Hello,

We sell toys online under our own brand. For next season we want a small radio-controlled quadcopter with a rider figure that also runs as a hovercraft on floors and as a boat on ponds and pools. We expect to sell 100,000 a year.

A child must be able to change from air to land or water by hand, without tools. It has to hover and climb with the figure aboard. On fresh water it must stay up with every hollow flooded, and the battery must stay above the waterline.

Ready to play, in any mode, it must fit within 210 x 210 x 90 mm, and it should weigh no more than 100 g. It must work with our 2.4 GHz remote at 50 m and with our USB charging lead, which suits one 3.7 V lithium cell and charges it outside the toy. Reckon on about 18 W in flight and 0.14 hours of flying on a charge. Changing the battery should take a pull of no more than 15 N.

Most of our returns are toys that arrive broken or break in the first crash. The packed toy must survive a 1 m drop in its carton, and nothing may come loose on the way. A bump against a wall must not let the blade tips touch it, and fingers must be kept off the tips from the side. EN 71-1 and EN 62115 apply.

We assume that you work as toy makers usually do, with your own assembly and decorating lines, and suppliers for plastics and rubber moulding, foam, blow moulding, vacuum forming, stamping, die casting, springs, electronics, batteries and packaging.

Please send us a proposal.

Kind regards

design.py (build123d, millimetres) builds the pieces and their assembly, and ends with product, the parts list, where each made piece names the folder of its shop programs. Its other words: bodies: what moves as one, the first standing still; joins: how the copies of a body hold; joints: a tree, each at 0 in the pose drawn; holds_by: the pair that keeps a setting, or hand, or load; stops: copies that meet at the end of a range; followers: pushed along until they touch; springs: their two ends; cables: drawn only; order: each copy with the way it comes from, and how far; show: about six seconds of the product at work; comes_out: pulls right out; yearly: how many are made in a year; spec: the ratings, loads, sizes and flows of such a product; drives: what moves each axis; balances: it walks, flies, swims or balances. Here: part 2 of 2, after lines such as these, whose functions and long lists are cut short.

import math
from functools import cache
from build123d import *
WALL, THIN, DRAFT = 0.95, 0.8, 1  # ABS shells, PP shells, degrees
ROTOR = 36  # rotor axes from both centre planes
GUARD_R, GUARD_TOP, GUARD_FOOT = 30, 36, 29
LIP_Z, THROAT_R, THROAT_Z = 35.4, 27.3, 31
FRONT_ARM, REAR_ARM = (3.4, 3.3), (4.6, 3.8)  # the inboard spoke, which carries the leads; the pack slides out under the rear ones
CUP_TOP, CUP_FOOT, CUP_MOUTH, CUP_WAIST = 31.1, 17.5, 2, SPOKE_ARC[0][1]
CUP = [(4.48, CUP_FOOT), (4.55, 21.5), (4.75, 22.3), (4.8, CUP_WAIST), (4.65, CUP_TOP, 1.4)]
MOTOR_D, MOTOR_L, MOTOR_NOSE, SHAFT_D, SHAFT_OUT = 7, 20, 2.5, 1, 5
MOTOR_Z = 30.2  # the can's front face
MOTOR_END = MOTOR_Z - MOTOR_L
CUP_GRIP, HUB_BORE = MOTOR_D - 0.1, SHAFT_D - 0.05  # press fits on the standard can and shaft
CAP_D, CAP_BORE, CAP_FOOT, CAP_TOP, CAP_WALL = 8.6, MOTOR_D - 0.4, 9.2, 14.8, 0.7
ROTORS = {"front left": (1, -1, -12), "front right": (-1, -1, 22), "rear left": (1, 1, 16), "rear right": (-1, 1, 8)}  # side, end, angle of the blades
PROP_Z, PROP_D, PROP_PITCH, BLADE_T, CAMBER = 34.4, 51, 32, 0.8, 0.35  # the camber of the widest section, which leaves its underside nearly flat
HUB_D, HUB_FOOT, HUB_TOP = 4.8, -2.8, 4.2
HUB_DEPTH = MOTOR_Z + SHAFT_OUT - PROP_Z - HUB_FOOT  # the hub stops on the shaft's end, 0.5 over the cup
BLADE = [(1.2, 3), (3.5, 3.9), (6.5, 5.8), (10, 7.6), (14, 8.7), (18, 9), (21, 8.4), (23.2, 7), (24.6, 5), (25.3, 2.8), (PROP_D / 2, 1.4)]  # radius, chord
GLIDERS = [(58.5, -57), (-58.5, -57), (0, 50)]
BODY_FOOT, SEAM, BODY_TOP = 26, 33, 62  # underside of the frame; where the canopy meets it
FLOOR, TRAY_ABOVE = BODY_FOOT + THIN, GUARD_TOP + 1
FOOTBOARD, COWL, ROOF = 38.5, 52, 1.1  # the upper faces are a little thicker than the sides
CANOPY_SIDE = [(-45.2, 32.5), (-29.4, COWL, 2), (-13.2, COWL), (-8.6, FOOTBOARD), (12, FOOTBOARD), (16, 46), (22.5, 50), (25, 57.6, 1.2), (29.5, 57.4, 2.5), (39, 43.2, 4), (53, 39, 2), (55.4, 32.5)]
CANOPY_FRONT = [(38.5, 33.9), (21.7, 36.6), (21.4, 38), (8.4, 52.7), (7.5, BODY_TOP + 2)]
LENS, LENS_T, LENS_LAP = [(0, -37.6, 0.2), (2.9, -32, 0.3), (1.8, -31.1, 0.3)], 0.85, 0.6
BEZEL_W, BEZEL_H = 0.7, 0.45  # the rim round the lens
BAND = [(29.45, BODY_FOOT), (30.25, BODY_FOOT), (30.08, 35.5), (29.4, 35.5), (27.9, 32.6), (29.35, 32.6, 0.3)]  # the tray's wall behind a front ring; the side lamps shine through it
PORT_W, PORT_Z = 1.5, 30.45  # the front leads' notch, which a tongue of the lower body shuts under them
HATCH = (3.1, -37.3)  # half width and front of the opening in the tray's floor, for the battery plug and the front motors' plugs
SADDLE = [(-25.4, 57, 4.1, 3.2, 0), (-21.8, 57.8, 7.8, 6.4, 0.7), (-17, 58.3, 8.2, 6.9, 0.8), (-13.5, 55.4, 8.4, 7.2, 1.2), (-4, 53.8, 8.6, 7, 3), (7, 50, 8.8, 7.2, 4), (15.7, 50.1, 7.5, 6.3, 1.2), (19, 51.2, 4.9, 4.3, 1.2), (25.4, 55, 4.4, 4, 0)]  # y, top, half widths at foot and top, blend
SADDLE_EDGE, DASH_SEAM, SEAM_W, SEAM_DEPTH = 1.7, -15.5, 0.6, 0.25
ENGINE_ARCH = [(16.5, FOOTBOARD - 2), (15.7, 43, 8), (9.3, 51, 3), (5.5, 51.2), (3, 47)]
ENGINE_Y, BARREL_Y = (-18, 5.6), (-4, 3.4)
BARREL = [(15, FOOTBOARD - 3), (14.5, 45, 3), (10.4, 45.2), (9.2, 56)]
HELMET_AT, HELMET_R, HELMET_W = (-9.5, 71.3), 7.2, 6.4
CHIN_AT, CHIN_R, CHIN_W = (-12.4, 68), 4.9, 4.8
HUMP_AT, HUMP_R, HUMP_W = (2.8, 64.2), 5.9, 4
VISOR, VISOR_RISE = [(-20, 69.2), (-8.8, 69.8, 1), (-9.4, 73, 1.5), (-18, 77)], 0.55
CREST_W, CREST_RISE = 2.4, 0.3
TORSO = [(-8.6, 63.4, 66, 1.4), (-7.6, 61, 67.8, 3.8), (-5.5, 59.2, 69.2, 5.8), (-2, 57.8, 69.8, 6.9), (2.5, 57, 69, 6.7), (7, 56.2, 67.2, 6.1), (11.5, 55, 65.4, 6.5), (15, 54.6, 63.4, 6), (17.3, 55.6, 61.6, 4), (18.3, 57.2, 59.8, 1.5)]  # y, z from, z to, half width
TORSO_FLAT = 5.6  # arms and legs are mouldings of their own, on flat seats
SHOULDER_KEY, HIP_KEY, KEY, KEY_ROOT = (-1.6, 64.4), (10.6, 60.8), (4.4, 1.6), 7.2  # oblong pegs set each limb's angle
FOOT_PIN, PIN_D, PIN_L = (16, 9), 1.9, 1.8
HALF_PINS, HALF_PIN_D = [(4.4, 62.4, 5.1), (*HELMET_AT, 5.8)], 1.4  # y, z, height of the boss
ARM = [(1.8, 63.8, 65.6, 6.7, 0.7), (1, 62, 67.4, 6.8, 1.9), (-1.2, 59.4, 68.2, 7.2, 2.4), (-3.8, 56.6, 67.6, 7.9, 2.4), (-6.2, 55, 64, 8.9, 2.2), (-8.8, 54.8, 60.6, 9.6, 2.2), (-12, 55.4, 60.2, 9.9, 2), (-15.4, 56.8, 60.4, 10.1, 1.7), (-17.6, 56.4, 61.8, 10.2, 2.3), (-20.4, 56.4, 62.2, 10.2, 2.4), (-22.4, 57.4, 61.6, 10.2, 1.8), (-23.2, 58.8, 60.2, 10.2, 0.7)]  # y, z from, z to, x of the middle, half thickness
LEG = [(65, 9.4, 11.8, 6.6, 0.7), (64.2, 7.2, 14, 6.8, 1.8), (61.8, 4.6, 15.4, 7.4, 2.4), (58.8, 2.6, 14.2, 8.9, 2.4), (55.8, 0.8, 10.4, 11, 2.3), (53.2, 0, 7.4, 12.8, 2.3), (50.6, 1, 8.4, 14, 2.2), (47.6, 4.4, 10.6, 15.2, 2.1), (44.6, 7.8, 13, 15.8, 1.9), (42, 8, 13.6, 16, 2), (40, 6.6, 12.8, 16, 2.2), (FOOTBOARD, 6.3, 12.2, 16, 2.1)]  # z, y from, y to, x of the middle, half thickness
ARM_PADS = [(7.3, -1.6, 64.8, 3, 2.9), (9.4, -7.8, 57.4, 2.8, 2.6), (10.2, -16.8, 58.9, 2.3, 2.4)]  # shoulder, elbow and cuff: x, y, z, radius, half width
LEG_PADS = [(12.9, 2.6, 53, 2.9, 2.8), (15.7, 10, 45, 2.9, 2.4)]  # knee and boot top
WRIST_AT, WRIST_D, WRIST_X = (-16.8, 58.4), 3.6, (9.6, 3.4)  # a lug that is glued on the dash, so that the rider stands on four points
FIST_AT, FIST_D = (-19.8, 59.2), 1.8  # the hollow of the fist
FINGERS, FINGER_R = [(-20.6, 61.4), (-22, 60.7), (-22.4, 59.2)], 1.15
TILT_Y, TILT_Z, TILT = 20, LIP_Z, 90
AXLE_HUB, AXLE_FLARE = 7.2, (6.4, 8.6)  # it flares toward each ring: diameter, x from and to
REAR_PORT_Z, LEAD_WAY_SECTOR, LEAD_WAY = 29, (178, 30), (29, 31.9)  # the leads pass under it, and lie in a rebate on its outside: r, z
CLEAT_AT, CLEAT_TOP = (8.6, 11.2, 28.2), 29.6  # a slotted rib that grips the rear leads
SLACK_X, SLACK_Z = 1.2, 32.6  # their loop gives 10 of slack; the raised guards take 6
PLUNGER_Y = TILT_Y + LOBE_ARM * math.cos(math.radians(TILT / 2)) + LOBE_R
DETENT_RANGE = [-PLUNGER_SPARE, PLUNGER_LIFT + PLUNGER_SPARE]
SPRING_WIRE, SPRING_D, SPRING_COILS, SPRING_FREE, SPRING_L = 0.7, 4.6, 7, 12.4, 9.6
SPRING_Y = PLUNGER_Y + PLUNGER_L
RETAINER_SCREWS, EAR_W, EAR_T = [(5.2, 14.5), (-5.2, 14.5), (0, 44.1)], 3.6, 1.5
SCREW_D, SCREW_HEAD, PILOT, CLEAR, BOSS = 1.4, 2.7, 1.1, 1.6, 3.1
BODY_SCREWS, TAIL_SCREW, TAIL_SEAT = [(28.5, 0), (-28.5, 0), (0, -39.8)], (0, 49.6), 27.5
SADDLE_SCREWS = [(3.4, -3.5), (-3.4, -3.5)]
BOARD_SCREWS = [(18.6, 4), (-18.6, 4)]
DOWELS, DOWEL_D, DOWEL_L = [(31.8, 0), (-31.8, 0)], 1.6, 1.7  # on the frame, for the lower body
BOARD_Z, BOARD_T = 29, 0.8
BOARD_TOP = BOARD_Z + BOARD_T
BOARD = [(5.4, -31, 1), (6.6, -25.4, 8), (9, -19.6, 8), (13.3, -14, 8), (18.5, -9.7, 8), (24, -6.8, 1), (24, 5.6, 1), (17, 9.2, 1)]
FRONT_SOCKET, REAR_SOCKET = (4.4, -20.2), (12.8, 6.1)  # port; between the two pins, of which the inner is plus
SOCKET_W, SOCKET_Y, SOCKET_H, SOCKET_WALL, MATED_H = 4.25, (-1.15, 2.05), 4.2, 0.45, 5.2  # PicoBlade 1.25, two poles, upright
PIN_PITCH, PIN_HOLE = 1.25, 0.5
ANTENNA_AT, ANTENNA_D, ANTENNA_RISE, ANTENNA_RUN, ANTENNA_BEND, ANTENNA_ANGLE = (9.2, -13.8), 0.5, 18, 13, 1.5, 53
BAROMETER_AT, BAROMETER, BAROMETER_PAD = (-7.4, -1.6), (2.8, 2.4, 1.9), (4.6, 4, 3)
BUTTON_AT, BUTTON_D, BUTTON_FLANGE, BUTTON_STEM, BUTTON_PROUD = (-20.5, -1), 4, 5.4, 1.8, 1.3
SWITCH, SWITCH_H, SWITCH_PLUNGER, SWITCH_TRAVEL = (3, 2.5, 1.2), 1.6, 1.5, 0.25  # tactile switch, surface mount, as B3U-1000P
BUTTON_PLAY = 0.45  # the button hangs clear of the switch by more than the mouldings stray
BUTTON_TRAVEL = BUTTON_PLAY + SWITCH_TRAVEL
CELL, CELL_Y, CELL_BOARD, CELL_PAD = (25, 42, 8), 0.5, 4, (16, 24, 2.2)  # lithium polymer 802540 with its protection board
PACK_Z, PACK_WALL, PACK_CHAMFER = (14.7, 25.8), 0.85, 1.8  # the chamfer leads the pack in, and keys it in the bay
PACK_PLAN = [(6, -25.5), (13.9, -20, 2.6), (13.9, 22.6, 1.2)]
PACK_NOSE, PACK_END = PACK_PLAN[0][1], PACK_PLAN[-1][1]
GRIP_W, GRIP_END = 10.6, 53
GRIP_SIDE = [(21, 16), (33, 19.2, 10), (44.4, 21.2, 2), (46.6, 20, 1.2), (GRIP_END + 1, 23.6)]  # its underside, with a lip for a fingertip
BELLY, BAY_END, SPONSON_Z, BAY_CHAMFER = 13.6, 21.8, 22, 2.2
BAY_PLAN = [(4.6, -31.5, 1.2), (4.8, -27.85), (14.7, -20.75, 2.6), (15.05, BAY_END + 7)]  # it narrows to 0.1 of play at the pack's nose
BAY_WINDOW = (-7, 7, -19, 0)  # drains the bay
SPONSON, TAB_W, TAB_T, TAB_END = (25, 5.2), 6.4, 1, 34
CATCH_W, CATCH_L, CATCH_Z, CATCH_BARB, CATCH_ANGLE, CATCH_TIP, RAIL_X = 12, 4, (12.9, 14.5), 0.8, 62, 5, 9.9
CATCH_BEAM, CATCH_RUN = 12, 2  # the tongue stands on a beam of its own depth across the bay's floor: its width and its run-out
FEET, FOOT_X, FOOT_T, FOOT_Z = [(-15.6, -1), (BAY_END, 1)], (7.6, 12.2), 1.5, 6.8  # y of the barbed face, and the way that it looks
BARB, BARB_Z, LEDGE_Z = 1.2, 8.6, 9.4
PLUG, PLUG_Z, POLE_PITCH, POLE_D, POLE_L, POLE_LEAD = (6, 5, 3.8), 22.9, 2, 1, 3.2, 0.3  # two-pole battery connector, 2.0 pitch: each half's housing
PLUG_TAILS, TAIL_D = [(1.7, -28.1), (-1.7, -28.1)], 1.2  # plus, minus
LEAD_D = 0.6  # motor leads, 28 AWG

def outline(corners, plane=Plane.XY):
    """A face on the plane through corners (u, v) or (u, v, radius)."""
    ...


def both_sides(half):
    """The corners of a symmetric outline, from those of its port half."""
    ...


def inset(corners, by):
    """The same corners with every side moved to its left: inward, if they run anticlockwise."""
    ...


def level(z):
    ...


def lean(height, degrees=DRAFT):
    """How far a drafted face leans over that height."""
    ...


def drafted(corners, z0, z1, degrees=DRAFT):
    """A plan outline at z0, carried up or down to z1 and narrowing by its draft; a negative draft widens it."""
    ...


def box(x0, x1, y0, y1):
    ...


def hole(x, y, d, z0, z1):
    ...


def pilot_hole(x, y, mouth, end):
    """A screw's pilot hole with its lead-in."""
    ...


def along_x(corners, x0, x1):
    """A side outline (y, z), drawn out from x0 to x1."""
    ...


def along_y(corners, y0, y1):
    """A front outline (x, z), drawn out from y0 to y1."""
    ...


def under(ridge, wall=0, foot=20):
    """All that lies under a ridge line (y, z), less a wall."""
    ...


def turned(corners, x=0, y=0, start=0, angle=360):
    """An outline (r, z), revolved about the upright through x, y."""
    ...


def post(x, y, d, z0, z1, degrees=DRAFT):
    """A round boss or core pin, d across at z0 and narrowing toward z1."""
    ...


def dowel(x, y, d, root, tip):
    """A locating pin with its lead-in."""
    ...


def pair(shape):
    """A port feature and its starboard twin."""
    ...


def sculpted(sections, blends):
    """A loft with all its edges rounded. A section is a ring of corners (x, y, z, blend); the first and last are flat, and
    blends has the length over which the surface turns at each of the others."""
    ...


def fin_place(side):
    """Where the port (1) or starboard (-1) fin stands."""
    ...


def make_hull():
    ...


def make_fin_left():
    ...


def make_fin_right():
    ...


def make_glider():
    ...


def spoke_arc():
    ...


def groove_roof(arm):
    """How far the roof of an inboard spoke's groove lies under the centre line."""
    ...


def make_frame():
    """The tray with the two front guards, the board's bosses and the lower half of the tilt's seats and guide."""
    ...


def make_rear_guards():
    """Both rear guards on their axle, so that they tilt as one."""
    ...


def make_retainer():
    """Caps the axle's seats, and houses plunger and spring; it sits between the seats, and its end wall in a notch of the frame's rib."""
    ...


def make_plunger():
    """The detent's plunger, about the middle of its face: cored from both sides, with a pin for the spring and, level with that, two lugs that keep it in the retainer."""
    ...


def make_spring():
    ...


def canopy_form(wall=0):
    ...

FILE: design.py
def axle_notch():
    r = AXLE_HUB / 2 + 0.35
    return along_x([(TILT_Y - r - 0.1, SEAM - 1), (TILT_Y + r + 0.1, SEAM - 1), (TILT_Y + r, TILT_Z + r, r - 0.1), (TILT_Y - r, TILT_Z + r, r - 0.1)], -16, 16)


def make_canopy():
    screws = [*[(x, y, FLOOR) for x, y in BODY_SCREWS], (*TAIL_SCREW, TAIL_SEAT + THIN)]
    collar = [(BOSS / 2 + 0.08, FOOTBOARD - 0.2), (BOSS / 2 + 1.2, FOOTBOARD - 0.2), (BOSS / 2 + 1.15, FOOTBOARD + 1), (BOSS / 2 + 0.4, FOOTBOARD + 1), (BOSS / 2 + 0.1, FOOTBOARD + 0.6)]
    with BuildPart() as posts:
        add([post(x, y, BOSS, foot, BODY_TOP, -0.6) for x, y, foot in screws])
        add(under(CANOPY_SIDE, WALL / 2), mode=Mode.INTERSECT)
        add(along_y(inset(both_sides([(CANOPY_FRONT[0][0], 20), *CANOPY_FRONT]), WALL / 2), -60, 60), mode=Mode.INTERSECT)
    with BuildPart() as canopy:
        add(canopy_form())
        add(canopy_form(WALL), mode=Mode.SUBTRACT)
        add(posts.part)
        add([pilot_hole(x, y, foot, foot + 5.5) for x, y, foot in screws], mode=Mode.SUBTRACT)
        add(axle_notch(), mode=Mode.SUBTRACT)
        add(bezel())
        add([turned(collar, x, y) for x, y in SADDLE_SCREWS])  # they centre the saddle's posts
        with BuildSketch(level(FOOTBOARD - 1.5)):  # openings for the lens, the saddle's screws and the rider's feet
            add(outline(both_sides(LENS)))
            with Locations(SADDLE_SCREWS):
                Circle(CLEAR / 2)
            with Locations(FOOT_PIN, (-FOOT_PIN[0], FOOT_PIN[1])):
                Circle(PIN_D / 2 + 0.15)
        extrude(amount=COWL - FOOTBOARD + 3, mode=Mode.SUBTRACT)
    return canopy.part


def nose_layer(low, high):
    """A slice of the canopy's nose slope, between two heights over it."""
    (y0, z0), (y1, z1, _) = CANOPY_SIDE[:2]
    up = math.hypot(y1 - y0, z1 - z0) / (y1 - y0)
    return along_x([(y0, z0 + low * up), (y1 + 2, z1 + 2 * (z1 - z0) / (y1 - y0) + low * up), (y1 + 2, z1 + 2 * (z1 - z0) / (y1 - y0) + high * up), (y0, z0 + high * up)], -20, 20)


def lens_prism(wider):
    return Solid.extrude(outline(inset(both_sides(LENS), -wider), level(SEAM)), (0, 0, 25))


def bezel():
    """The raised rim round the lens."""
    with BuildPart() as rim:
        add(lens_prism(LENS_LAP + 0.1 + BEZEL_W) & nose_layer(-0.5, BEZEL_H))
        add(lens_prism(LENS_LAP + 0.1), mode=Mode.SUBTRACT)
    return rim.part


def make_lens():
    with BuildPart() as lens:
        add([lens_prism(LENS_LAP) & nose_layer(0, LENS_T), lens_prism(-0.08) & nose_layer(-WALL, 0.2)])
    return lens.part


def saddle_spine(wall=0):
    """Dash, tank and seat."""
    sections, edge = [], SADDLE_EDGE - 0.7 * wall
    for k, (y, top, foot, crown, _) in enumerate(SADDLE):
        y, thick = y + 1.05 * wall * (k == 0), wall * (1.45 if k == 1 else 1.3 if top < 51.5 or 55 < top else 1.1)
        foot, crown = (w - (0.45 * wall if k == 0 else thick) for w in (foot, crown))
        sections.append(both_sides([(foot, y - lean(top - FOOTBOARD, 2) * (k == 0), FOOTBOARD - 2 - wall, 0.5), (crown, y, top - thick, edge)]))
    return sculpted(sections, [row[-1] for row in SADDLE[1:-1]])


@cache
def saddle_form(wall=0):
    with BuildPart() as recess:
        add(along_y(inset([(25, BARREL[0][1]), (25, BARREL[-1][1]), *reversed(BARREL)], -wall), -30, 30))
        add(drafted(inset(box(0, 30, *BARREL_Y), -wall), COWL + 2, FOOTBOARD - 3, 2), mode=Mode.INTERSECT)
    with BuildPart() as form:
        add(along_y(inset(both_sides([(ENGINE_ARCH[0][0], 30), *ENGINE_ARCH]), wall), -30, 30))
        add(drafted(inset(box(-20, 20, *ENGINE_Y), wall), FOOTBOARD - 2, COWL + 2, 2), mode=Mode.INTERSECT)
        add(pair(recess.part), mode=Mode.SUBTRACT)
        add(saddle_spine(wall))
    return form.part


def make_saddle():
    with BuildPart() as posts:
        add([post(x, y, BOSS, FOOTBOARD - 1, BODY_TOP, -0.6) for x, y in SADDLE_SCREWS])
        add(saddle_spine(WALL / 2), mode=Mode.INTERSECT)
    with BuildPart() as saddle:
        add(saddle_form())
        add(saddle_form(WALL), mode=Mode.SUBTRACT)
        add(posts.part)
        add(along_x(box(DASH_SEAM - SEAM_W / 2, DASH_SEAM + SEAM_W / 2, COWL + 2, BODY_TOP), -12, 12) - saddle_spine().moved(Pos(0, 0, -SEAM_DEPTH)), mode=Mode.SUBTRACT)
        add(under(CANOPY_SIDE), mode=Mode.SUBTRACT)
        add([pilot_hole(x, y, FOOTBOARD, FOOTBOARD + 5.5) for x, y in SADDLE_SCREWS], mode=Mode.SUBTRACT)
    return saddle.part


def oval(centre, across, tall, along, camber=0, start=180):
    """An ellipse whose half widths are across (along x) and tall, on the plane square to along; camber arches a section along y upward."""
    plane = Plane(centre, x_dir=(1, 0, 0), z_dir=along)
    turns = [math.radians(start + 360 * k / 16) for k in range(16)]
    return Wire([Edge.make_spline([plane.from_local_coords((across * math.cos(t), tall * math.sin(t) - camber * math.sin(t) ** 2)) for t in turns], periodic=True, parameters=list(range(17)))])


def globe(y, z, radius, half_width):
    """A ball that is flattened along x."""
    with BuildPart() as ball:
        with BuildSketch(Plane((0, y, z), x_dir=(0, 0.8, -0.6), z_dir=(0, -0.6, -0.8))):
            with BuildLine():
                arc = Spline([(radius * math.cos(math.radians(a)), half_width * math.sin(math.radians(a))) for a in range(-84, 85, 21)])
                Polyline(arc @ 1, (0, (arc @ 1).Y), (0, (arc @ 0).Y), arc @ 0)
            make_face()
        revolve(axis=Axis((0, y, z), (1, 0, 0)))
    return ball.part


def peg(y, z, d, x0, x1, degrees=DRAFT):
    """A round peg along x, d across at x0 and narrowing toward x1."""
    return post(0, 0, d, x0, x1, degrees).moved(Location((0, y, z), (0, 90, 0)))


def key(y, z, x0, x1, play=0):
    """An oblong peg along x, or with play its socket."""
    length, height = [size / 2 + play for size in KEY]
    return along_x([(y + u, z + v, height - 0.1) for u, v in box(-length, length, -height, height)], x0, x1)


@cache
def rider_form(wall=0):
    rows = [(min(max(y, TORSO[0][0] + 1.9 * wall), TORSO[-1][0] - 1.7 * wall), *sizes) for y, *sizes in (TORSO[1:-1] if wall else TORSO)]
    with BuildPart() as form:
        add(Solid.make_loft([oval((0, y, (low + high) / 2), half - 1.15 * wall, (high - low) / 2 - 1.25 * wall, (0, 1, 0)) for y, low, high, half in rows]))
        add(along_x(box(-30, 30, 40, 90), wall - TORSO_FLAT, TORSO_FLAT - wall), mode=Mode.INTERSECT)
        for at, radius, half_width in ((HELMET_AT, HELMET_R, HELMET_W), (CHIN_AT, CHIN_R, CHIN_W), (HUMP_AT, HUMP_R, HUMP_W)):
            add(globe(*at, radius - wall, half_width - wall))
        if not wall:
            add(globe(*HELMET_AT, HELMET_R + VISOR_RISE, HELMET_W + VISOR_RISE) & along_x(VISOR, -10, 10))
            add(globe(*HELMET_AT, HELMET_R + CREST_RISE, HELMET_W) & along_x(box(-30, 0, HELMET_AT[1] + 1, 90), -CREST_W / 2, CREST_W / 2))
    return form.part


@cache
def rider_half():
    """The port half of helmet and torso, with its two bosses and the holes for the limbs."""
    with BuildPart() as half:
        add(rider_form())
        add(rider_form(WALL), mode=Mode.SUBTRACT)
        add([peg(y, z, BOSS, -1, height, -DRAFT) for y, z, height in HALF_PINS])
        split(bisect_by=Plane.YZ)
        add([key(y, z, TORSO_FLAT - 2.5, TORSO_FLAT + 1, 0.03) for y, z in (SHOULDER_KEY, HIP_KEY)], mode=Mode.SUBTRACT)
    return half.part


def make_rider_left():
    with BuildPart() as half:
        add(rider_half())
        add([peg(y, z, HALF_PIN_D, 0, -PIN_L) for y, z, _ in HALF_PINS])
    return half.part


def make_rider_right():
    with BuildPart() as half:
        add(rider_half().mirror(Plane.YZ))
        add([peg(y, z, HALF_PIN_D + 0.1, 0, -PIN_L - 1.5) for y, z, _ in HALF_PINS], mode=Mode.SUBTRACT)
    return half.part


def make_rider_arm_left():
    with BuildPart() as arm:
        add(Solid.make_loft([oval((x, y, (low + high) / 2), half, (high - low) / 2, (0, 1, 0)) for y, low, high, x, half in ARM]))
        add([globe(*pad).moved(Pos(x, 0, 0)) for x, *pad in ARM_PADS])
        add([globe(y, z, FINGER_R, ARM[-2][-1]).moved(Pos(ARM[-2][-2], 0, 0)) for y, z in FINGERS])
        split(bisect_by=Plane.YZ.offset(TORSO_FLAT))
        add(peg(*WRIST_AT, WRIST_D, *WRIST_X) - saddle_spine())
        add(peg(*FIST_AT, FIST_D, TORSO_FLAT, 3 * TORSO_FLAT, 0), mode=Mode.SUBTRACT)
        add(key(*SHOULDER_KEY, TORSO_FLAT - PIN_L, KEY_ROOT))
    return arm.part


def make_rider_leg_left():
    with BuildPart() as leg:
        add(Solid.make_loft([oval((x, (front + back) / 2, z), half, (back - front) / 2, (0, 0, 1)) for z, front, back, x, half in LEG]))
        add([globe(*pad).moved(Pos(x, 0, 0)) for x, *pad in LEG_PADS])
        split(bisect_by=Plane.YZ.offset(TORSO_FLAT))
        add([key(*HIP_KEY, TORSO_FLAT - PIN_L, KEY_ROOT), dowel(*FOOT_PIN, PIN_D, FOOTBOARD + 0.5, FOOTBOARD - PIN_L)])
    return leg.part


def mirrored(part):
    with BuildPart() as twin:
        add(mirror(part, Plane.YZ, mode=Mode.PRIVATE))
    return twin.part


def make_rider_arm_right():
    return mirrored(make_rider_arm_left())


def make_rider_leg_right():
    return mirrored(make_rider_leg_left())


def blade_angle(r):
    return math.degrees(math.atan(PROP_PITCH / (2 * math.pi * max(r, 6))))


def blade_camber(chord):
    return CAMBER * (chord / max(width for _, width in BLADE)) ** 2


def make_propeller_ccw():
    """Lifts when it turns anticlockwise, seen from above."""
    blade = Solid.make_loft([oval((0, r, 0), chord / 2, min(BLADE_T + 2.4 / (r + 2), chord / 2) / 2, (0, 1, 0), blade_camber(chord), 90).rotate(Axis.Y, blade_angle(r)) for r, chord in BLADE])
    with BuildPart() as prop:
        add([blade, blade.rotate(Axis.Z, 180)])
        add(turned([(0, HUB_FOOT), (HUB_D / 2 - 0.3, HUB_FOOT), (HUB_D / 2, 0), (HUB_D / 2 - 0.1, HUB_TOP, HUB_D / 2 - 0.3), (0, HUB_TOP)]))
        add(turned([(0, HUB_FOOT), (HUB_BORE / 2 + 0.3, HUB_FOOT), (HUB_BORE / 2, HUB_FOOT + 0.3), (HUB_BORE / 2, HUB_FOOT + HUB_DEPTH), (0, HUB_FOOT + HUB_DEPTH)]), mode=Mode.SUBTRACT)
    return prop.part


def make_propeller_cw():
    return mirrored(make_propeller_ccw())


def cap_channel(wall=0):
    """The channel in a motor cap that the two leads fill; with a wall, the blister round it."""
    plan = [(-MOTOR_D / 2 - LEAD_D, -LEAD_D, 0.25), (-2, -LEAD_D), (-2, LEAD_D), (-MOTOR_D / 2 - LEAD_D, LEAD_D, 0.25)]
    return drafted(inset(plan, -wall - 0.08), CAP_TOP, MOTOR_END - wall)


def make_motor_cap():
    """A shut boot over the can's brush end; the leads leave at its rim, toward -x, where a dab of silicone seals them."""
    with BuildPart() as cap:
        with BuildSketch(Plane.XZ):
            add(outline([(0, CAP_FOOT), (CAP_D / 2 - 0.1, CAP_FOOT, 1), (CAP_D / 2, CAP_TOP), (0, CAP_TOP)]))
        revolve(axis=Axis.Z)
        add(cap_channel(CAP_WALL))
        add([turned([(0, MOTOR_END), (CAP_BORE / 2, MOTOR_END), (CAP_BORE / 2, CAP_TOP - 0.5), (CAP_BORE / 2 + 0.3, CAP_TOP), (0, CAP_TOP)]), cap_channel()], mode=Mode.SUBTRACT)
    return cap.part


def chamfered(half, foot, size, wall):
    """All that lies over a floor with chamfered long edges, less a wall."""
    return along_y(inset(both_sides([(half - size, foot), (half + 20 - size, foot + 20), (half + 20 - size, BODY_TOP)]), wall), -60, 60)


def bay(wall=0):
    """The battery bay with its two sponsons; with a wall, the room inside."""
    x, y = SPONSON
    with BuildPart() as form:
        add(drafted(inset(both_sides(BAY_PLAN), wall - lean(BODY_FOOT - BELLY, 0.6)), BODY_FOOT, BELLY - 1, 0.6))
        add(chamfered(BAY_PLAN[-1][0], BELLY, BAY_CHAMFER, wall), mode=Mode.INTERSECT)
        add(drafted(inset([(u, v, 2) for u, v in box(-x, x, -y, y)], wall), BODY_FOOT, SPONSON_Z + wall * WALL / THIN))
    return form.part


def barbed_foot(y, way):
    """A port foot under the bay, with its barb."""
    side = [(-FOOT_T, BELLY + 0.4), (0.2 - FOOT_T, FOOT_Z, 0.3), (0.1, FOOT_Z), (BARB, BARB_Z - 0.3), (BARB, BARB_Z), (0.1, LEDGE_Z), (0, BELLY), (0, BELLY + 0.4)]
    return along_x([(y + way * u, *rest) for u, *rest in side], 0, 20) & drafted(box(*FOOT_X, -30, 30), BELLY + 0.4, FOOT_Z)


def barb_windows():
    """The room over each barb, which is open through the bay's floor."""
    return [window for y, way in FEET for window in pair(drafted(box(FOOT_X[0] - 0.3, FOOT_X[1] + 0.3, *sorted((y, y + way * (BARB + 0.4)))), PACK_Z[0], BARB_Z, 0.6))]


def make_lower_body():
    """The bay in which the pack slides on two rails, up to the plug; a tongue in its floor catches the pack's end."""
    floor, root, wall_x = BELLY + THIN, PACK_END - CATCH_L, ROTOR - BAND[0][0]
    low, high = CATCH_Z
    flank = [(PACK_END + 0.05 + (z - PACK_Z[0]) / math.tan(math.radians(CATCH_ANGLE)), z) for z in (PACK_Z[0] + CATCH_BARB, high)]
    tongue = [(root, low), (PACK_END + CATCH_TIP, BELLY + THIN / 2), (PACK_END + CATCH_TIP, high), (flank[0][0] + 0.6, flank[0][1]), *flank, (root, high)]
    front, flat = root - CATCH_BEAM, BAY_PLAN[-1][0] - BAY_CHAMFER
    beam = [(front - CATCH_RUN, BELLY), (front, low), (root, low), (root, high), (front, high), (front - CATCH_RUN, floor)]
    with BuildPart() as lower:
        add(bay())
        with BuildSketch(level(BODY_FOOT)):  # screw tabs, and the plate that shuts the tray's hatch
            SlotOverall(2 * TAB_END, TAB_W)
            with Locations((0, BODY_SCREWS[-1][1] / 2)):
                SlotCenterToCenter(-BODY_SCREWS[-1][1], TAB_W, rotation=90)
            add(outline([(x, y, 0.6) for x, y in box(-wall_x, wall_x, HATCH[1] - 1, BAY_PLAN[0][1] + 1)]))
        extrude(amount=-TAB_T)
        add(bay(THIN), mode=Mode.SUBTRACT)
        split(bisect_by=Plane.XZ.offset(-BAY_END))
        add(pair(drafted(box(wall_x - THIN - 0.1, wall_x, -ROTOR - PORT_W / 2 + 0.1, -ROTOR + PORT_W / 2 - 0.1), BODY_FOOT, PORT_Z - LEAD_D - 0.1)))  # shut the front leads' notches
        add([hole(x, y, CLEAR, SPONSON_Z, BODY_FOOT) for x, y in BODY_SCREWS] + [hole(x, y, DOWEL_D + 0.15, SPONSON_Z, BODY_FOOT) for x, y in DOWELS], mode=Mode.SUBTRACT)
        add(hole(*BUTTON_AT, BUTTON_D + 0.5, SPONSON_Z, BODY_FOOT - 1), mode=Mode.SUBTRACT)
        with BuildSketch(level(BELLY)):
            add(outline([(x, y, 3) for x, y in box(*BAY_WINDOW)]))
            for side in (1, -1):  # the slits that free the tongue
                add(outline([(side * x, y, 0.5) for x, y in box(CATCH_W / 2, CATCH_W / 2 + 1.1, root, BAY_END + 2)]))
        extrude(amount=THIN, mode=Mode.SUBTRACT)
        add(barb_windows(), mode=Mode.SUBTRACT)
        add(pair(drafted(box(RAIL_X - 0.5, RAIL_X + 0.5, FEET[0][0] + 0.2, BAY_END - 1), floor - 0.1, PACK_Z[0], 20)))
        add([along_x(beam, -flat, flat), along_x(tongue, -CATCH_W / 2, CATCH_W / 2), *[twin for place in FEET for twin in pair(barbed_foot(*place))]])
    return lower.part

def make_power_button():
    floor, top = SPONSON_Z + WALL, BOARD_Z - SWITCH_H - BUTTON_PLAY
    with BuildPart() as button:
        with BuildSketch(Plane.XZ):
            add(outline([(0, SPONSON_Z - BUTTON_PROUD), (BUTTON_D / 2 - 0.05, SPONSON_Z - BUTTON_PROUD, 0.6), (BUTTON_D / 2, floor), (BUTTON_FLANGE / 2, floor), (BUTTON_FLANGE / 2 - 0.05, floor + WALL),
                         (BUTTON_STEM / 2 + 0.05, floor + WALL, 0.4), (BUTTON_STEM / 2 - 0.05, top, 0.3), (0, top)]))
        revolve(axis=Axis.Z)
    return button.part


def pack_plan(by=0):
    return inset(both_sides(PACK_PLAN), by)


def grip_plan(by=0):
    root = PACK_END - PACK_WALL + 0.1
    return inset([(-GRIP_W / 2, root), (GRIP_W / 2, root), (GRIP_W / 2, GRIP_END, 1.5), (-GRIP_W / 2, GRIP_END, 1.5)], by)


def pack_form(wall=0):
    """The pack under its lid, with the tail by which it is drawn out; with a wall, the two rooms inside."""
    low, rim = PACK_Z[0], PACK_Z[1] - PACK_WALL
    with BuildPart() as shell:
        add(drafted(pack_plan(wall), rim, low - 1, 0.6))
        add(chamfered(PACK_PLAN[-1][0] - lean(rim - low, 0.6), low, PACK_CHAMFER, wall), mode=Mode.INTERSECT)
        add(along_x(inset([(PACK_NOSE + PACK_CHAMFER, low), (60, low), (60, low + 20), (PACK_NOSE + PACK_CHAMFER - 20, low + 20)], wall), -20, 20), mode=Mode.INTERSECT)
    tail = drafted(grip_plan(wall), rim, low) & along_x(inset([*GRIP_SIDE, (GRIP_SIDE[-1][0], SEAM), (GRIP_SIDE[0][0], SEAM)], wall), -20, 20)
    return [shell.part, tail]


def socket_notch():
    """Takes the socket of the 2.0 pitch battery connector, in the pack's nose."""
    return drafted(box(-PLUG[0] / 2 - 0.05, PLUG[0] / 2 + 0.05, PACK_NOSE - 1, PACK_NOSE + PACK_WALL + 0.3), PLUG_Z - PLUG[2] / 2, BODY_FOOT, -DRAFT)


def make_battery_case():
    floor, cell_front = PACK_Z[0] + PACK_WALL, CELL_Y - CELL[1] / 2 + CELL_BOARD
    with BuildPart() as case:
        add(pack_form())
        add(pack_form(PACK_WALL), mode=Mode.SUBTRACT)
        add(socket_notch(), mode=Mode.SUBTRACT)
        add(pair(drafted(box(6.6, 7.5, cell_front - 3, cell_front - 0.1), floor - 0.1, floor + 3.6)))  # keep the cell from sliding forward
    return case.part


def make_battery_lid():
    """Covers the pack and its tail."""
    rim, inside = PACK_Z[1] - PACK_WALL, PACK_PLAN[-1][0] - PACK_WALL - 0.05
    with BuildPart() as lid:
        with BuildSketch(level(rim)):
            add([outline(pack_plan()), outline(grip_plan())])
        extrude(amount=PACK_WALL)
        add([lip for y in (-12, 14) for lip in pair(drafted(box(inside - PACK_WALL, inside, y - 4, y + 4), rim, rim - 0.6, 3))])  # locate it in the case
    return lid.part


def socket_places():
    """Where the motors' sockets stand on the board, in the order of the rotors."""
    return [Location((side * x, y, BOARD_TOP), 90 - 90 * side) for side, end, _ in ROTORS.values() for x, y in [FRONT_SOCKET if end < 0 else REAR_SOCKET]]


def make_control_board():
    with BuildPart() as board:
        with BuildSketch():
            add(outline(both_sides(BOARD)))
            with Locations(BOARD_SCREWS):
                Circle(CLEAR / 2, mode=Mode.SUBTRACT)
            with Locations(ANTENNA_AT):
                Circle(ANTENNA_D / 2 + 0.05, mode=Mode.SUBTRACT)
            with Locations(PLUG_TAILS):
                Circle(TAIL_D / 2 + 0.1, mode=Mode.SUBTRACT)
            with Locations([(place.position.X, place.position.Y) for place in socket_places()]), GridLocations(PIN_PITCH, 0, 2, 1):
                Circle(PIN_HOLE / 2, mode=Mode.SUBTRACT)
        extrude(amount=BOARD_T)
    return board.part


def make_antenna():
    """A quarter wave at 2.4 GHz, which stands up from its hole in the board and turns forward under the cowl."""
    with BuildPart() as antenna:
        with BuildLine():
            FilletPolyline((0, 0, 0), (0, 0, ANTENNA_RISE), (-ANTENNA_RUN, 0, ANTENNA_RISE), radius=ANTENNA_BEND)
        with BuildSketch():
            Circle(ANTENNA_D / 2)
        sweep()
    return antenna.part


# Bought parts

def make_motor_can():
    with BuildPart() as can:
        with Locations((0, 0, -MOTOR_L / 2)):
            Cylinder(MOTOR_D / 2, MOTOR_L)
        fillet(can.edges().group_by(Axis.Z)[-1], 0.4)
        with Locations((0, 0, 0.2)):
            Cylinder(MOTOR_NOSE / 2, 0.6)
        with Locations((0, 0, -MOTOR_L)):
            Cylinder(MOTOR_D / 2 - 0.5, 0.8, mode=Mode.SUBTRACT)  # the brush cap lies inside the rim
        with Locations((0, 0, 0.5)):
            Hole(SHAFT_D / 2 + 0.03, MOTOR_L - 1.5)
    return can.part


def make_motor_shaft():
    with BuildPart() as shaft:
        with Locations((0, 0, SHAFT_OUT)):
            Cylinder(SHAFT_D / 2, SHAFT_OUT + MOTOR_L - 3, align=(Align.CENTER, Align.CENTER, Align.MAX))
        chamfer(shaft.edges().group_by(Axis.Z)[-1], 0.1)
    return shaft.part


def make_cell():
    width, length, thick = CELL
    with BuildPart() as cell:
        with Locations((0, CELL_BOARD / 2, thick / 2)):
            Box(width, length - CELL_BOARD, thick)
        fillet(cell.edges().filter_by(Axis.Y), 2)
        with Locations((0, (CELL_BOARD - length) / 2, thick - 2)):
            Box(width - 4, CELL_BOARD, 4)  # protection board, potted together with the tabs
    return cell.part


def make_cell_pad():
    """Holds the cell down and leaves it room to swell; it is drawn as squeezed, by a third."""
    with BuildPart() as pad:
        Box(*CELL_PAD[:2], PACK_Z[1] - PACK_Z[0] - 2 * PACK_WALL - CELL[2], align=(Align.CENTER, Align.CENTER, Align.MIN))
    return pad.part


def poles(play=0):
    """The connector's two pointed pins, of which plus is the thicker; with play, their bores, each with a funnel."""
    pins = []
    for x, r in ((POLE_PITCH / 2, POLE_D / 2 + 0.1), (-POLE_PITCH / 2, POLE_D / 2)):
        pin = [(r, -0.2), (r, POLE_L - 2 * POLE_LEAD), (r - POLE_LEAD, POLE_L), (0, POLE_L)]
        bore = [(r + POLE_LEAD + 0.1, -0.2), (r + POLE_LEAD + 0.1, 0), (r + play, 0.5), (r + play, POLE_L + 0.3), (0, POLE_L + 0.3)]
        pins.append(turned([(0, -0.2), *(bore if play else pin)]).moved(Location((x, PACK_NOSE, PLUG_Z), (-90, 0, 0))))
    return pins


def make_battery_plug():
    """It hangs under the board by its two tails; the bay's front wall and the tray's hatch take the pack's push and pull."""
    width, length, height = PLUG
    with BuildPart() as plug:
        add(along_y(box(-width / 2, width / 2, PLUG_Z - height / 2, BOARD_Z), PACK_NOSE - 0.1 - length, PACK_NOSE - 0.1))
        add([*poles(), *[hole(x, y, TAIL_D, BOARD_Z, BOARD_TOP + 0.8) for x, y in PLUG_TAILS]])
    return plug.part


def make_battery_socket():
    """Its two tails are soldered to the pads of the cell's protection board; its collar lies behind the pack's wall."""
    width, length, height = PLUG
    collar, back, pads = PACK_NOSE + PACK_WALL + 0.1, PACK_NOSE + length - 0.3, PACK_Z[0] + PACK_WALL + CELL[2]
    with BuildPart() as socket:
        add(along_y(box(-width / 2, width / 2, PLUG_Z - height / 2, PLUG_Z + height / 2), PACK_NOSE, back))
        add(pair(along_y(box(POLE_PITCH / 2 - 0.5, POLE_PITCH / 2 + 0.5, pads, pads + 0.5), back, back + 2.5)))
        add(along_y(box(-width / 2 - 0.8, width / 2 + 0.8, PLUG_Z - height / 2, PLUG_Z + height / 2), collar, collar + 0.7))
        add(poles(0.01), mode=Mode.SUBTRACT)
    return socket.part


def motor_plug_room(play=0):
    """The plug's outline in its socket, off the pins' line so that it goes in one way only."""
    return inset(box(-SOCKET_W / 2, SOCKET_W / 2, *SOCKET_Y), SOCKET_WALL - play)


def make_motor_socket():
    with BuildPart() as socket:
        with BuildSketch():
            add(outline(box(-SOCKET_W / 2, SOCKET_W / 2, *SOCKET_Y)))
        extrude(amount=SOCKET_H)
        with BuildSketch(level(SOCKET_H)):
            add(outline(motor_plug_room(-0.015)))  # a friction lock
        extrude(amount=1 - SOCKET_H, mode=Mode.SUBTRACT)
        with BuildSketch():
            with GridLocations(PIN_PITCH, 0, 2, 1):
                Circle(PIN_HOLE / 2 - 0.08)
        extrude(amount=-BOARD_T - 1.2)
    return socket.part


def make_motor_plug():
    """Crimped on the motor's leads; its contacts and latches are left out."""
    with BuildPart() as plug:
        with BuildSketch(level(1)):
            add(outline(motor_plug_room()))
        extrude(amount=MATED_H - 1)
        chamfer(plug.edges().group_by(Axis.Z)[0], 0.3)
        with BuildSketch(level(SOCKET_H)):
            add(outline(box(-SOCKET_W / 2, SOCKET_W / 2, *SOCKET_Y)))
        extrude(amount=MATED_H - SOCKET_H)
    return plug.part


def make_switch_body():
    with BuildPart() as switch:
        Box(*SWITCH, align=(Align.CENTER, Align.CENTER, Align.MAX))
        add(hole(0, 0, SWITCH_PLUNGER + 0.1, -SWITCH[2], -SWITCH[2] + 0.4 + SWITCH_TRAVEL), mode=Mode.SUBTRACT)
    return switch.part


def make_switch_plunger():
    with BuildPart() as plunger:
        add(hole(0, 0, SWITCH_PLUNGER, -SWITCH_H, -SWITCH[2] + 0.4))
    return plunger.part


def make_barometer_pad():
    """Open-cell foam that keeps the rotors' wash off the barometer."""
    with BuildPart() as pad:
        Box(*BAROMETER_PAD, align=(Align.CENTER, Align.CENTER, Align.MIN))
        Box(*BAROMETER, align=(Align.CENTER, Align.CENTER, Align.MIN), mode=Mode.SUBTRACT)
    return pad.part


def make_screw(length):
    """Pan head thread-forming screw with a cross recess."""
    with BuildPart() as screw:
        with BuildSketch(Plane.XZ):
            add(outline([(0, -length), (0.15, -length), (SCREW_D / 2, 1.1 - length), (SCREW_D / 2, 0), (SCREW_HEAD / 2, 0), (SCREW_HEAD / 2, 1.15, 0.5), (0, 1.15)]))
        revolve(axis=Axis.Z)
        with BuildSketch(level(1.15)):
            Rectangle(1.5, 0.35)
            Rectangle(0.35, 1.5)
        extrude(amount=-0.7, mode=Mode.SUBTRACT)
    return screw.part


def lead(d, finish, way):
    """A cable along the corners (body, x, y, z), bent to a little over three diameters at each."""
    points = [Vector(*corner[1:]) for corner in way]
    runs = [(b - a).normalized() for a, b in zip(points, points[1:])]
    through = [(way[0][0], points[0], runs[0])]
    for (on, *_), p, before, after in zip(way[1:], points[1:], runs, runs[1:]):
        leg = 3.3 * d * math.tan(math.radians(before.get_angle(after)) / 2)
        through += [(on, p - before * leg, before), (on, p + after * leg, after)] if leg > d else [(on, p + (after - before) * leg / 4, (before + after).normalized())]
    through.append((way[-1][0], points[-1], runs[-1]))
    return {"d": d, "finish": finish, "through": [[on, [round(v, 2) for v in p], [round(v, 3) for v in run]] for on, p, run in through]}


def motor_leads(side, end):
    """From the motor's brush end up its cap and cup, along the groove of the inboard spoke and through the ring, to its plug."""
    on, arc = "drone" if end < 0 else "rear guards", spoke_arc()
    colours = ("red pvc", "blue pvc") if side * end < 0 else ("white pvc", "black pvc")
    (plug_x, plug_y), sunk = FRONT_SOCKET if end < 0 else REAR_SOCKET, groove_roof(FRONT_ARM if end < 0 else REAR_ARM) + LEAD_D
    beside_can, beside_cup, mouth = ROTOR - (MOTOR_D + LEAD_D) / 2, ROTOR - CUP[3][0] - LEAD_D, BOARD_TOP + MATED_H
    groove = [(arc @ t) + (arc % t).rotate(Axis.Y, 90) * sunk for t in (0.3, 0.5, 0.7, 0.85)]
    for k in (0, 1):
        y, pole, over = end * (ROTOR + LEAD_D * (0.5 - k)), plug_x + PIN_PITCH * (k - 0.5), mouth + 2
        way = [(on, beside_can, y, MOTOR_END + 0.3), (on, beside_can, y, CAP_TOP + 0.4), (on, beside_cup, y, CUP_FOOT + 0.6), (on, beside_cup, y, CUP_WAIST - sunk), *[(on, ROTOR - p.X, y, p.Z) for p in groove]]
        if end < 0:
            way += [(on, x, y, PORT_Z - 0.35) for x in (ROTOR - THROAT_R, 2.4 + 0.7 * k)]
            way += [(on, 2.4 + 0.7 * k, -30, over - 2), (on, pole, plug_y - 4.2, over)]
        else:  # along the ring's rebate, under the axle, and through a loop of slack and the cleat in the tray
            r, (_, cleat_y, cleat_z) = LEAD_WAY[0] + LEAD_D, CLEAT_AT
            way += [(on, ROTOR - r - 0.55, y, REAR_PORT_Z - 0.5), *[(on, ROTOR - r * math.cos(a), ROTOR - r * math.sin(a), z + 0.65 * k) for a, z in ((0.2, 29.6), (0.4, 30.4))]]
            row = cleat_y + LEAD_D * (0.5 - k)
            way += [("drone", 7.2 + 0.7 * k, TILT_Y, 31), *[("drone", x, row, z) for x, z in ((7.6 + 0.7 * k, SLACK_Z), (SLACK_X, SLACK_Z), (SLACK_X, cleat_z), (pole, cleat_z), (pole, over))]]
        way += [("drone", pole, plug_y, over), ("drone", pole, plug_y, mouth)]
        yield lead(LEAD_D, colours[k], [(name, side * x, y, z) for name, x, y, z in way])


if __name__ == "__main__":
    hull, glider, socket, plug = make_hull(), make_glider(), make_motor_socket(), make_motor_plug()
    can, shaft, cap, cw, ccw = make_motor_can(), make_motor_shaft(), make_motor_cap(), make_propeller_cw(), make_propeller_ccw()
    short_screw, long_screw = make_screw(4), make_screw(5)
    rotors = [(side * ROTOR, end * ROTOR, angle) for side, end, angle in ROTORS.values()]
    here, upward = Location((0, 0, 0)), (180, 0, 0)
    assembly = Compound(children=[
        here * hull,  # Hull-1
        fin_place(1) * make_fin_left(),  # Fin left-1
        fin_place(-1) * make_fin_right(),  # Fin right-1
        *[Location((x, y, 0)) * glider for x, y in GLIDERS],  # Glider
        here * make_frame(),  # Frame-1
        here * make_rear_guards(),  # Rear guards-1
        here * make_retainer(),  # Pivot retainer-1
        Location((0, PLUNGER_Y, TILT_Z)) * make_plunger(),  # Detent plunger-1
        Location((0, SPRING_Y, TILT_Z), (-90, 0, 0)) * make_spring(),  # Detent spring-1
        here * make_lower_body(),  # Lower body-1
        here * make_canopy(),  # Canopy-1
        here * make_saddle(),  # Saddle-1
        here * make_lens(),  # Nose lens-1
        here * make_rider_left(),  # Rider left half-1
        here * make_rider_right(),  # Rider right half-1
        here * make_rider_arm_left(),  # Rider left arm-1
        here * make_rider_arm_right(),  # Rider right arm-1
        here * make_rider_leg_left(),  # Rider left leg-1
        here * make_rider_leg_right(),  # Rider right leg-1
        *[Location((x, y, MOTOR_Z)) * can for x, y, _ in rotors],  # Motor can
        *[Location((x, y, MOTOR_Z)) * shaft for x, y, _ in rotors],  # Motor shaft
        *[Location((x, y, 0), 0 if x > 0 else 180) * cap for x, y, _ in rotors],  # Motor cap
        *[Location((x, y, PROP_Z), angle) * cw for x, y, angle in rotors if x * y < 0],  # Propeller clockwise
        *[Location((x, y, PROP_Z), angle) * ccw for x, y, angle in rotors if x * y > 0],  # Propeller anticlockwise
        Location((0, 0, BOARD_Z)) * make_control_board(),  # Control board-1
        Location((*ANTENNA_AT, BOARD_Z), ANTENNA_ANGLE) * make_antenna(),  # Antenna-1
        *[place * socket for place in socket_places()],  # Motor socket
        *[place * plug for place in socket_places()],  # Motor plug
        Location((*BAROMETER_AT, BOARD_TOP)) * make_barometer_pad(),  # Barometer pad-1
        Location((*BUTTON_AT, BOARD_Z)) * make_switch_body(),  # Switch body-1
        Location((*BUTTON_AT, BOARD_Z)) * make_switch_plunger(),  # Switch plunger-1
        Location((*BUTTON_AT, 0)) * make_power_button(),  # Power button-1
        here * make_battery_plug(),  # Battery plug-1
        here * make_battery_socket(),  # Battery socket-1
        here * make_battery_case(),  # Battery case-1
        here * make_battery_lid(),  # Battery lid-1
        Location((0, CELL_Y, PACK_Z[0] + PACK_WALL)) * make_cell(),  # Cell-1
        Location((0, CELL_Y + 2, PACK_Z[0] + PACK_WALL + CELL[2])) * make_cell_pad(),  # Cell pad-1
        *[Location((x, y, BODY_FOOT - TAB_T), upward) * long_screw for x, y in BODY_SCREWS],  # Body screw
        Location((*TAIL_SCREW, TAIL_SEAT), upward) * long_screw,  # Body screw-4
        *[Location((x, y, TILT_Z + EAR_T)) * long_screw for x, y in RETAINER_SCREWS],  # Body screw
        *[Location((x, y, FOOTBOARD - ROOF), upward) * long_screw for x, y in SADDLE_SCREWS],  # Body screw
        *[Location((x, y, BOARD_TOP)) * short_screw for x, y in BOARD_SCREWS],  # Short screw
    ])

MOTOR = "coreless motor 7 x 20, shaft 1, 3.7 V, 48000 rpm, with 28 AWG leads"
TACT = "tactile switch 3 x 2.5 x 1.6, surface mount, sealed, 1.6 N"
TURQUOISE, BLUE, BLACK = "#3fe0e6 plastic", "#1c7fc8 plastic", "#161618 plastic"
PROPS = ["Propeller clockwise-1", "Propeller anticlockwise-1", "Propeller anticlockwise-2", "Propeller clockwise-2"]
RIDER = ["Rider left half-1", "Rider right half-1", "Rider left arm-1", "Rider right arm-1", "Rider left leg-1", "Rider right leg-1"]
FINS = ["Fin left-1", "Fin right-1"]
UP, DOWN = [0, 0, 1], [0, 0, -1]


def copies(name, *numbers):
    return [f"{name}-{n}" for n in numbers]


def put(what, way=None, travel=None):
    return {"put": what, "from": way, "travel": travel} if way else {"put": what}


def motor_steps(*numbers):
    return [*[put([f"Motor can-{n}", f"Motor shaft-{n}"], DOWN, 25) for n in numbers], put(copies("Motor cap", *numbers), DOWN, 8)]


def spin(turns):
    return {f"{name} rotor": side * end * 360 * turns for name, (side, end, _) in ROTORS.items()}


product = {
    "name": "Three-in-one toy quadcopter with rider and foam hovercraft hull",
    "yearly": 100000,
    "pieces": {
        "Hull": {"folder": "hull", "material": "foam", "finish": "#2f6cf0 foam"},
        "Fin left": {"folder": "fin_left", "material": "foam", "finish": "#2c2c2e foam"},
        "Fin right": {"folder": "fin_right", "material": "foam", "finish": "#2c2c2e foam"},
        "Glider": {"folder": "glider", "material": "ABS", "finish": "white plastic"},
        "Frame": {"folder": "frame", "material": "PP", "finish": TURQUOISE},
        "Rear guards": {"folder": "rear_guards", "material": "PP", "finish": TURQUOISE},
        "Pivot retainer": {"folder": "pivot_retainer", "material": "acetal (POM)", "finish": "white plastic"},
        "Detent plunger": {"folder": "detent_plunger", "material": "acetal (POM)", "finish": "white plastic"},
        "Detent spring": {"folder": "detent_spring", "material": "stainless steel 304", "finish": "steel"},
        "Lower body": {"folder": "lower_body", "material": "PP", "finish": BLACK},
        "Canopy": {"folder": "canopy", "material": "ABS", "finish": BLUE},
        "Saddle": {"folder": "saddle", "material": "ABS", "finish": BLACK},
        "Nose lens": {"folder": "nose_lens", "material": "SAN", "finish": "#b4f5cd plastic"},
        "Rider left half": {"folder": "rider_left_half", "material": "ABS", "finish": "chrome"},  # the rider's six pieces are vacuum-metallised and lacquered
        "Rider right half": {"folder": "rider_right_half", "material": "ABS", "finish": "chrome"},
        "Rider left arm": {"folder": "rider_left_arm", "material": "ABS", "finish": "chrome"},
        "Rider right arm": {"folder": "rider_right_arm", "material": "ABS", "finish": "chrome"},
        "Rider left leg": {"folder": "rider_left_leg", "material": "ABS", "finish": "chrome"},
        "Rider right leg": {"folder": "rider_right_leg", "material": "ABS", "finish": "chrome"},
        "Motor cap": {"folder": "motor_cap", "material": "TPE", "finish": "black rubber"},
        "Propeller clockwise": {"folder": "propeller_cw", "material": "PP", "finish": "#2b93dc plastic"},
        "Propeller anticlockwise": {"folder": "propeller_ccw", "material": "PP", "finish": "#2b93dc plastic"},
        "Control board": {"folder": "control_board", "material": "FR4", "finish": "green"},
        "Antenna": {"folder": "antenna", "material": "copper", "finish": "copper"},
        "Power button": {"folder": "power_button", "material": "ABS", "finish": TURQUOISE},
        "Battery case": {"folder": "battery_case", "material": "PP", "finish": TURQUOISE},
        "Battery lid": {"folder": "battery_lid", "material": "PP", "finish": TURQUOISE},
        "Motor can": {"bought": MOTOR, "material": "steel, nickel plated", "finish": "nickel", "grams": 3.31},
        "Motor shaft": {"bought": MOTOR, "material": "stainless steel", "finish": "steel", "grams": 0.18},
        "Switch body": {"bought": TACT, "material": "pa6", "finish": "black plastic", "grams": 0.02},
        "Switch plunger": {"bought": TACT, "material": "pom", "finish": "grey plastic", "grams": 0.002},
        "Barometer pad": {"bought": "self-adhesive open-cell foam pad 4.6 x 4 x 3", "material": "polyurethane foam", "finish": "black foam", "grams": 0.002},  # a plain block that yields round the sensor, drawn with a pocket
        "Cell": {"bought": "lithium polymer pouch cell 802540, 3.7 V, 700 mAh, 25 C, with potted protection board and thermistor", "material": "foil pouch, lithium polymer", "finish": "silver foil", "grams": 15.2},
        "Cell pad": {"bought": "self-adhesive foam pad {} x {} x {}".format(*CELL_PAD), "material": "polyurethane foam", "finish": "black foam", "grams": 0.03},
        "Battery plug": {"bought": "battery plug for board mounting, two poles, 2.0 mm pitch, polarised, 9 A, 15 A in bursts", "material": "nylon, gold-plated brass pins", "finish": "white plastic", "grams": 0.3},
        "Battery socket": {"bought": "battery socket, two poles, 2.0 mm pitch, polarised, 9 A, 15 A in bursts", "material": "nylon, gold-plated brass contacts", "finish": "white plastic", "grams": 0.25},
        "Motor socket": {"bought": "PicoBlade header 53047-0210, two poles, 1.25 mm pitch, keyed", "material": "nylon, tinned bronze pins", "finish": "white plastic", "grams": 0.05},
        "Motor plug": {"bought": "PicoBlade housing 51021-0200 with crimp contacts, two poles, keyed", "material": "PBT, tinned bronze contacts", "finish": "white plastic", "grams": 0.04},
        "Body screw": {"bought": "TAPPING 1.4x5", "finish": "nickel"},
        "Short screw": {"bought": "TAPPING 1.4x4", "finish": "nickel"},
    },
    "bodies": {
        "hull": ["Hull-1", *FINS, *copies("Glider", 1, 2, 3)],
        "drone": ["Frame-1", "Pivot retainer-1", "Detent spring-1", "Lower body-1", "Canopy-1", "Saddle-1", "Nose lens-1", *RIDER, *copies("Motor can", 1, 2), *copies("Motor cap", 1, 2), "Control board-1", "Antenna-1", "Barometer pad-1", "Switch body-1",
                  "Battery plug-1", "Battery socket-1", "Battery case-1", "Battery lid-1", "Cell-1", "Cell pad-1", *copies("Motor socket", 1, 2, 3, 4), *copies("Motor plug", 1, 2, 3, 4), *copies("Body screw", *range(1, 10)), *copies("Short screw", 1, 2)],
        "rear guards": ["Rear guards-1", *copies("Motor can", 3, 4), *copies("Motor cap", 3, 4)],
        **{f"{name} propeller": [f"Motor shaft-{n}", prop] for n, (name, prop) in enumerate(zip(ROTORS, PROPS), 1)},
        "detent": ["Detent plunger-1"],
        "button": ["Power button-1"],
        "plunger": ["Switch plunger-1"],
    },
    "joins": [
        *[[fin, "Hull-1", "glue"] for fin in FINS],
        *[[glider, "Hull-1", "glue"] for glider in copies("Glider", 1, 2, 3)],
        *[[f"Motor can-{n}", "Frame-1" if n < 3 else "Rear guards-1", "press"] for n in (1, 2, 3, 4)],
        *[[f"Motor cap-{n}", f"Motor can-{n}", "press"] for n in (1, 2, 3, 4)],
        *[[prop, f"Motor shaft-{n}", "press"] for n, prop in enumerate(PROPS, 1)],
        ["Nose lens-1", "Canopy-1", "glue"],
        [RIDER[0], RIDER[1], "glue"],
        *[[limb, RIDER[k % 2], "glue"] for k, limb in enumerate(RIDER[2:])],
        *[[leg, "Canopy-1", "glue"] for leg in RIDER[4:]],
        *[[arm, "Saddle-1", "glue"] for arm in RIDER[2:4]],
        ["Antenna-1", "Control board-1", "solder"],
        ["Switch body-1", "Control board-1", "solder"],
        ["Battery plug-1", "Control board-1", "solder"],
        *[[socket, "Control board-1", "solder"] for socket in copies("Motor socket", 1, 2, 3, 4)],
        *[[f"Motor plug-{n}", f"Motor socket-{n}", "press"] for n in (1, 2, 3, 4)],
        ["Battery socket-1", "Cell-1", "solder"],
        ["Barometer pad-1", "Control board-1", "glue"],
        ["Cell pad-1", "Cell-1", "glue"],
        ["Battery lid-1", "Battery case-1", "weld"],  # ultrasonic, round the rim; the ridge that melts is left out
        ["Battery case-1", "Lower body-1", "snap"],
    ],
    "joints": [
        {"name": "dock", "type": "slide", "on": "hull", "moves": "drone", "at": [0, 0, GUARD_FOOT], "axis": UP, "range": [0, 60], "comes_out": True, "holds_by": ["Lower body-1", "Hull-1"]},
        {"name": "rear tilt", "type": "hinge", "on": "drone", "moves": "rear guards", "at": [0, TILT_Y, TILT_Z], "axis": [1, 0, 0], "range": [0, TILT], "holds_by": ["Detent plunger-1", "Rear guards-1"]},
        {"name": "detent", "type": "slide", "on": "drone", "moves": "detent", "at": [0, PLUNGER_Y, TILT_Z], "axis": [0, 1, 0], "range": DETENT_RANGE},
        *[{"name": f"{name} rotor", "type": "hinge", "on": "drone" if end < 0 else "rear guards", "moves": f"{name} propeller", "at": [side * ROTOR, end * ROTOR, PROP_Z], "axis": UP} for name, (side, end, _) in ROTORS.items()],
        {"name": "power", "type": "slide", "on": "drone", "moves": "button", "at": [*BUTTON_AT, SPONSON_Z], "axis": UP, "range": [0, BUTTON_TRAVEL]},
        {"name": "switch", "type": "slide", "on": "drone", "moves": "plunger", "at": [*BUTTON_AT, BOARD_Z - SWITCH_H], "axis": UP, "range": [0, SWITCH_TRAVEL]},
    ],
    "stops": [
        {"joint": "dock", "at": 0, "between": ["Frame-1", "Hull-1"]},
        *[{"joint": "rear tilt", "at": at, "between": ["Rear guards-1", "Frame-1"]} for at in (0, TILT)],
        *[{"joint": "detent", "at": at, "between": ["Detent plunger-1", "Pivot retainer-1"]} for at in DETENT_RANGE],
        {"joint": "power", "at": 0, "between": ["Power button-1", "Lower body-1"]},
        {"joint": "power", "at": BUTTON_TRAVEL, "between": ["Power button-1", "Switch plunger-1"]},
    ],
    "followers": [{"joint": "switch", "between": ["Switch plunger-1", "Power button-1"], "toward": -1}, {"joint": "detent", "between": ["Detent plunger-1", "Rear guards-1"], "toward": -1}],
    "springs": [{"copy": "Detent spring-1", "from": ["detent", [0, SPRING_Y, TILT_Z]], "to": ["drone", [0, SPRING_Y + SPRING_L, TILT_Z]]}],
    # Direct drive: with its propeller a motor turns at 24,000 rpm on 1.3 mN m and 1.9 A, and lifts 25 g. That is for climbs; the drone hovers on 1.3 A a motor.
    # The drone flies alone. In its hull it slides on land and floats on water, pushed by the raised rear rotors.
    "drives": [{"joint": f"{name} rotor", "by": [f"Motor can-{n}", f"Motor shaft-{n}"], "rated": 0.0013, "peak": 0.0025, "speed": 288000, "brake": False} for n, name in enumerate(ROTORS, 1)],
    "balances": True,
    # Rails: VBAT, 3.7 V from the cell through its protection board, socket and plug J1: 5 A in hover, 7.6 A at full thrust, 15 A as all four motors start;
    #   3.3 V, 40 mA, from the regulator U5, which the power button starts and the controller U1 then holds on.
    # Motors, 1.9 A each and 3.7 A at stall, on a pair of leads with a keyed plug: front left J2 by Q1, front right J3 by Q2, rear left J4 by Q3, rear right J5 by Q4, each with a flyback diode.
    # U1 reads their current at a shunt in the return, through the amplifier U6, and cuts them all when it stands above what the throttles call for during 0.3 s: a rotor is jammed.
    # On the board: inertial sensor U2 and barometer U4 on I2C, 2.4 GHz transceiver U3 with its antenna wire, three lamps.
    # There are no brakes, encoders or stop button: the gates are pulled low, so the motors stop when U1 is off or loses the signal.
    "cables": [cable for side, end, _ in ROTORS.values() for cable in motor_leads(side, end)],
    "order": [
        put(["Frame-1"]),
        *motor_steps(1, 2),
        {"group": "tilt unit", "steps": [put(["Rear guards-1"]), *motor_steps(3, 4)]},
        put(["@tilt unit"], UP, 35),
        {"group": "board", "steps": [put(["Control board-1"]), put(["Switch body-1", "Switch plunger-1"], DOWN, 5), put(["Battery plug-1"], DOWN, 5), put(copies("Motor socket", 1, 2, 3, 4), UP, 5), put(["Antenna-1"], UP, 6),
                                     put(["Barometer pad-1"], UP, 5)]},
        put(["@board"], UP, 20),
        put(copies("Short screw", 1, 2), UP, 10),
        {"group": "plunger", "steps": [put(["Detent plunger-1"]), put(["Detent spring-1"], [0, 1, 0], 5)]},
        {"group": "detent", "steps": [put(["Pivot retainer-1"]), put(["@plunger"], DOWN, 10)]},
        put(["@detent"], UP, 12),
        put(copies("Body screw", 5, 6, 7), UP, 12),
        put(copies("Motor plug", 1, 2, 3, 4), UP, 6),  # the front ones come up through the tray's hatch
        {"group": "rider", "steps": [put([RIDER[0]]), put([RIDER[1]], [-1, 0, 0], 5), *[put([limb], [1 - 2 * (k % 2), 0, 0], 6) for k, limb in enumerate(RIDER[2:])]]},
        {"group": "top", "steps": [put(["Canopy-1"]), put(["Nose lens-1"], UP, 12), put(["Saddle-1"], UP, 25), put(copies("Body screw", 8, 9), DOWN, 15), put(["@rider"], UP, 25)]},
        put(["@top"], UP, 25),
        put(["Body screw-4"], DOWN, 15),
        {"group": "belly", "steps": [put(["Lower body-1"]), put(["Power button-1"], UP, 8)]},
        put(["@belly"], DOWN, 22),
        put(copies("Body screw", 1, 2, 3), DOWN, 15),
        put(PROPS, UP, 8),
        {"group": "wired cell", "steps": [put(["Cell-1"]), put(["Battery socket-1"], [0, -1, 0], 5), put(["Cell pad-1"], UP, 5)]},
        {"group": "pack", "steps": [put(["Battery case-1"]), put(["@wired cell"], UP, 12), put(["Battery lid-1"], UP, 6)]},
        put(["@pack"], [0, 1, 0], 100),
        {"group": "float", "steps": [put(["Hull-1"]), put(FINS, UP, 25), put(copies("Glider", 1, 2, 3), DOWN, 10)]},
        put(["@float"], DOWN, 40),
    ],
    "show": [
        {"move": {"dock": 60}, "seconds": 1},  # lifted out by hand, since the button is under the belly
        {"move": {"power": BUTTON_TRAVEL}, "seconds": 0.2},
        {"move": {"power": 0}, "light": True, "seconds": 0.2},
        {"move": spin(4), "seconds": 2, "steady": True},
        {"move": {"dock": 0}, "seconds": 1},
        {"move": {"rear tilt": TILT}, "seconds": 1},
        {"move": spin(8), "seconds": 2, "steady": True},
        {"move": {"rear tilt": 0}, "seconds": 1},
    ],
    "spec": {"size": [180, 180, 75], "grams": 82, "volts": 3.7, "watts": 18, "run_hours": 0.14},
}
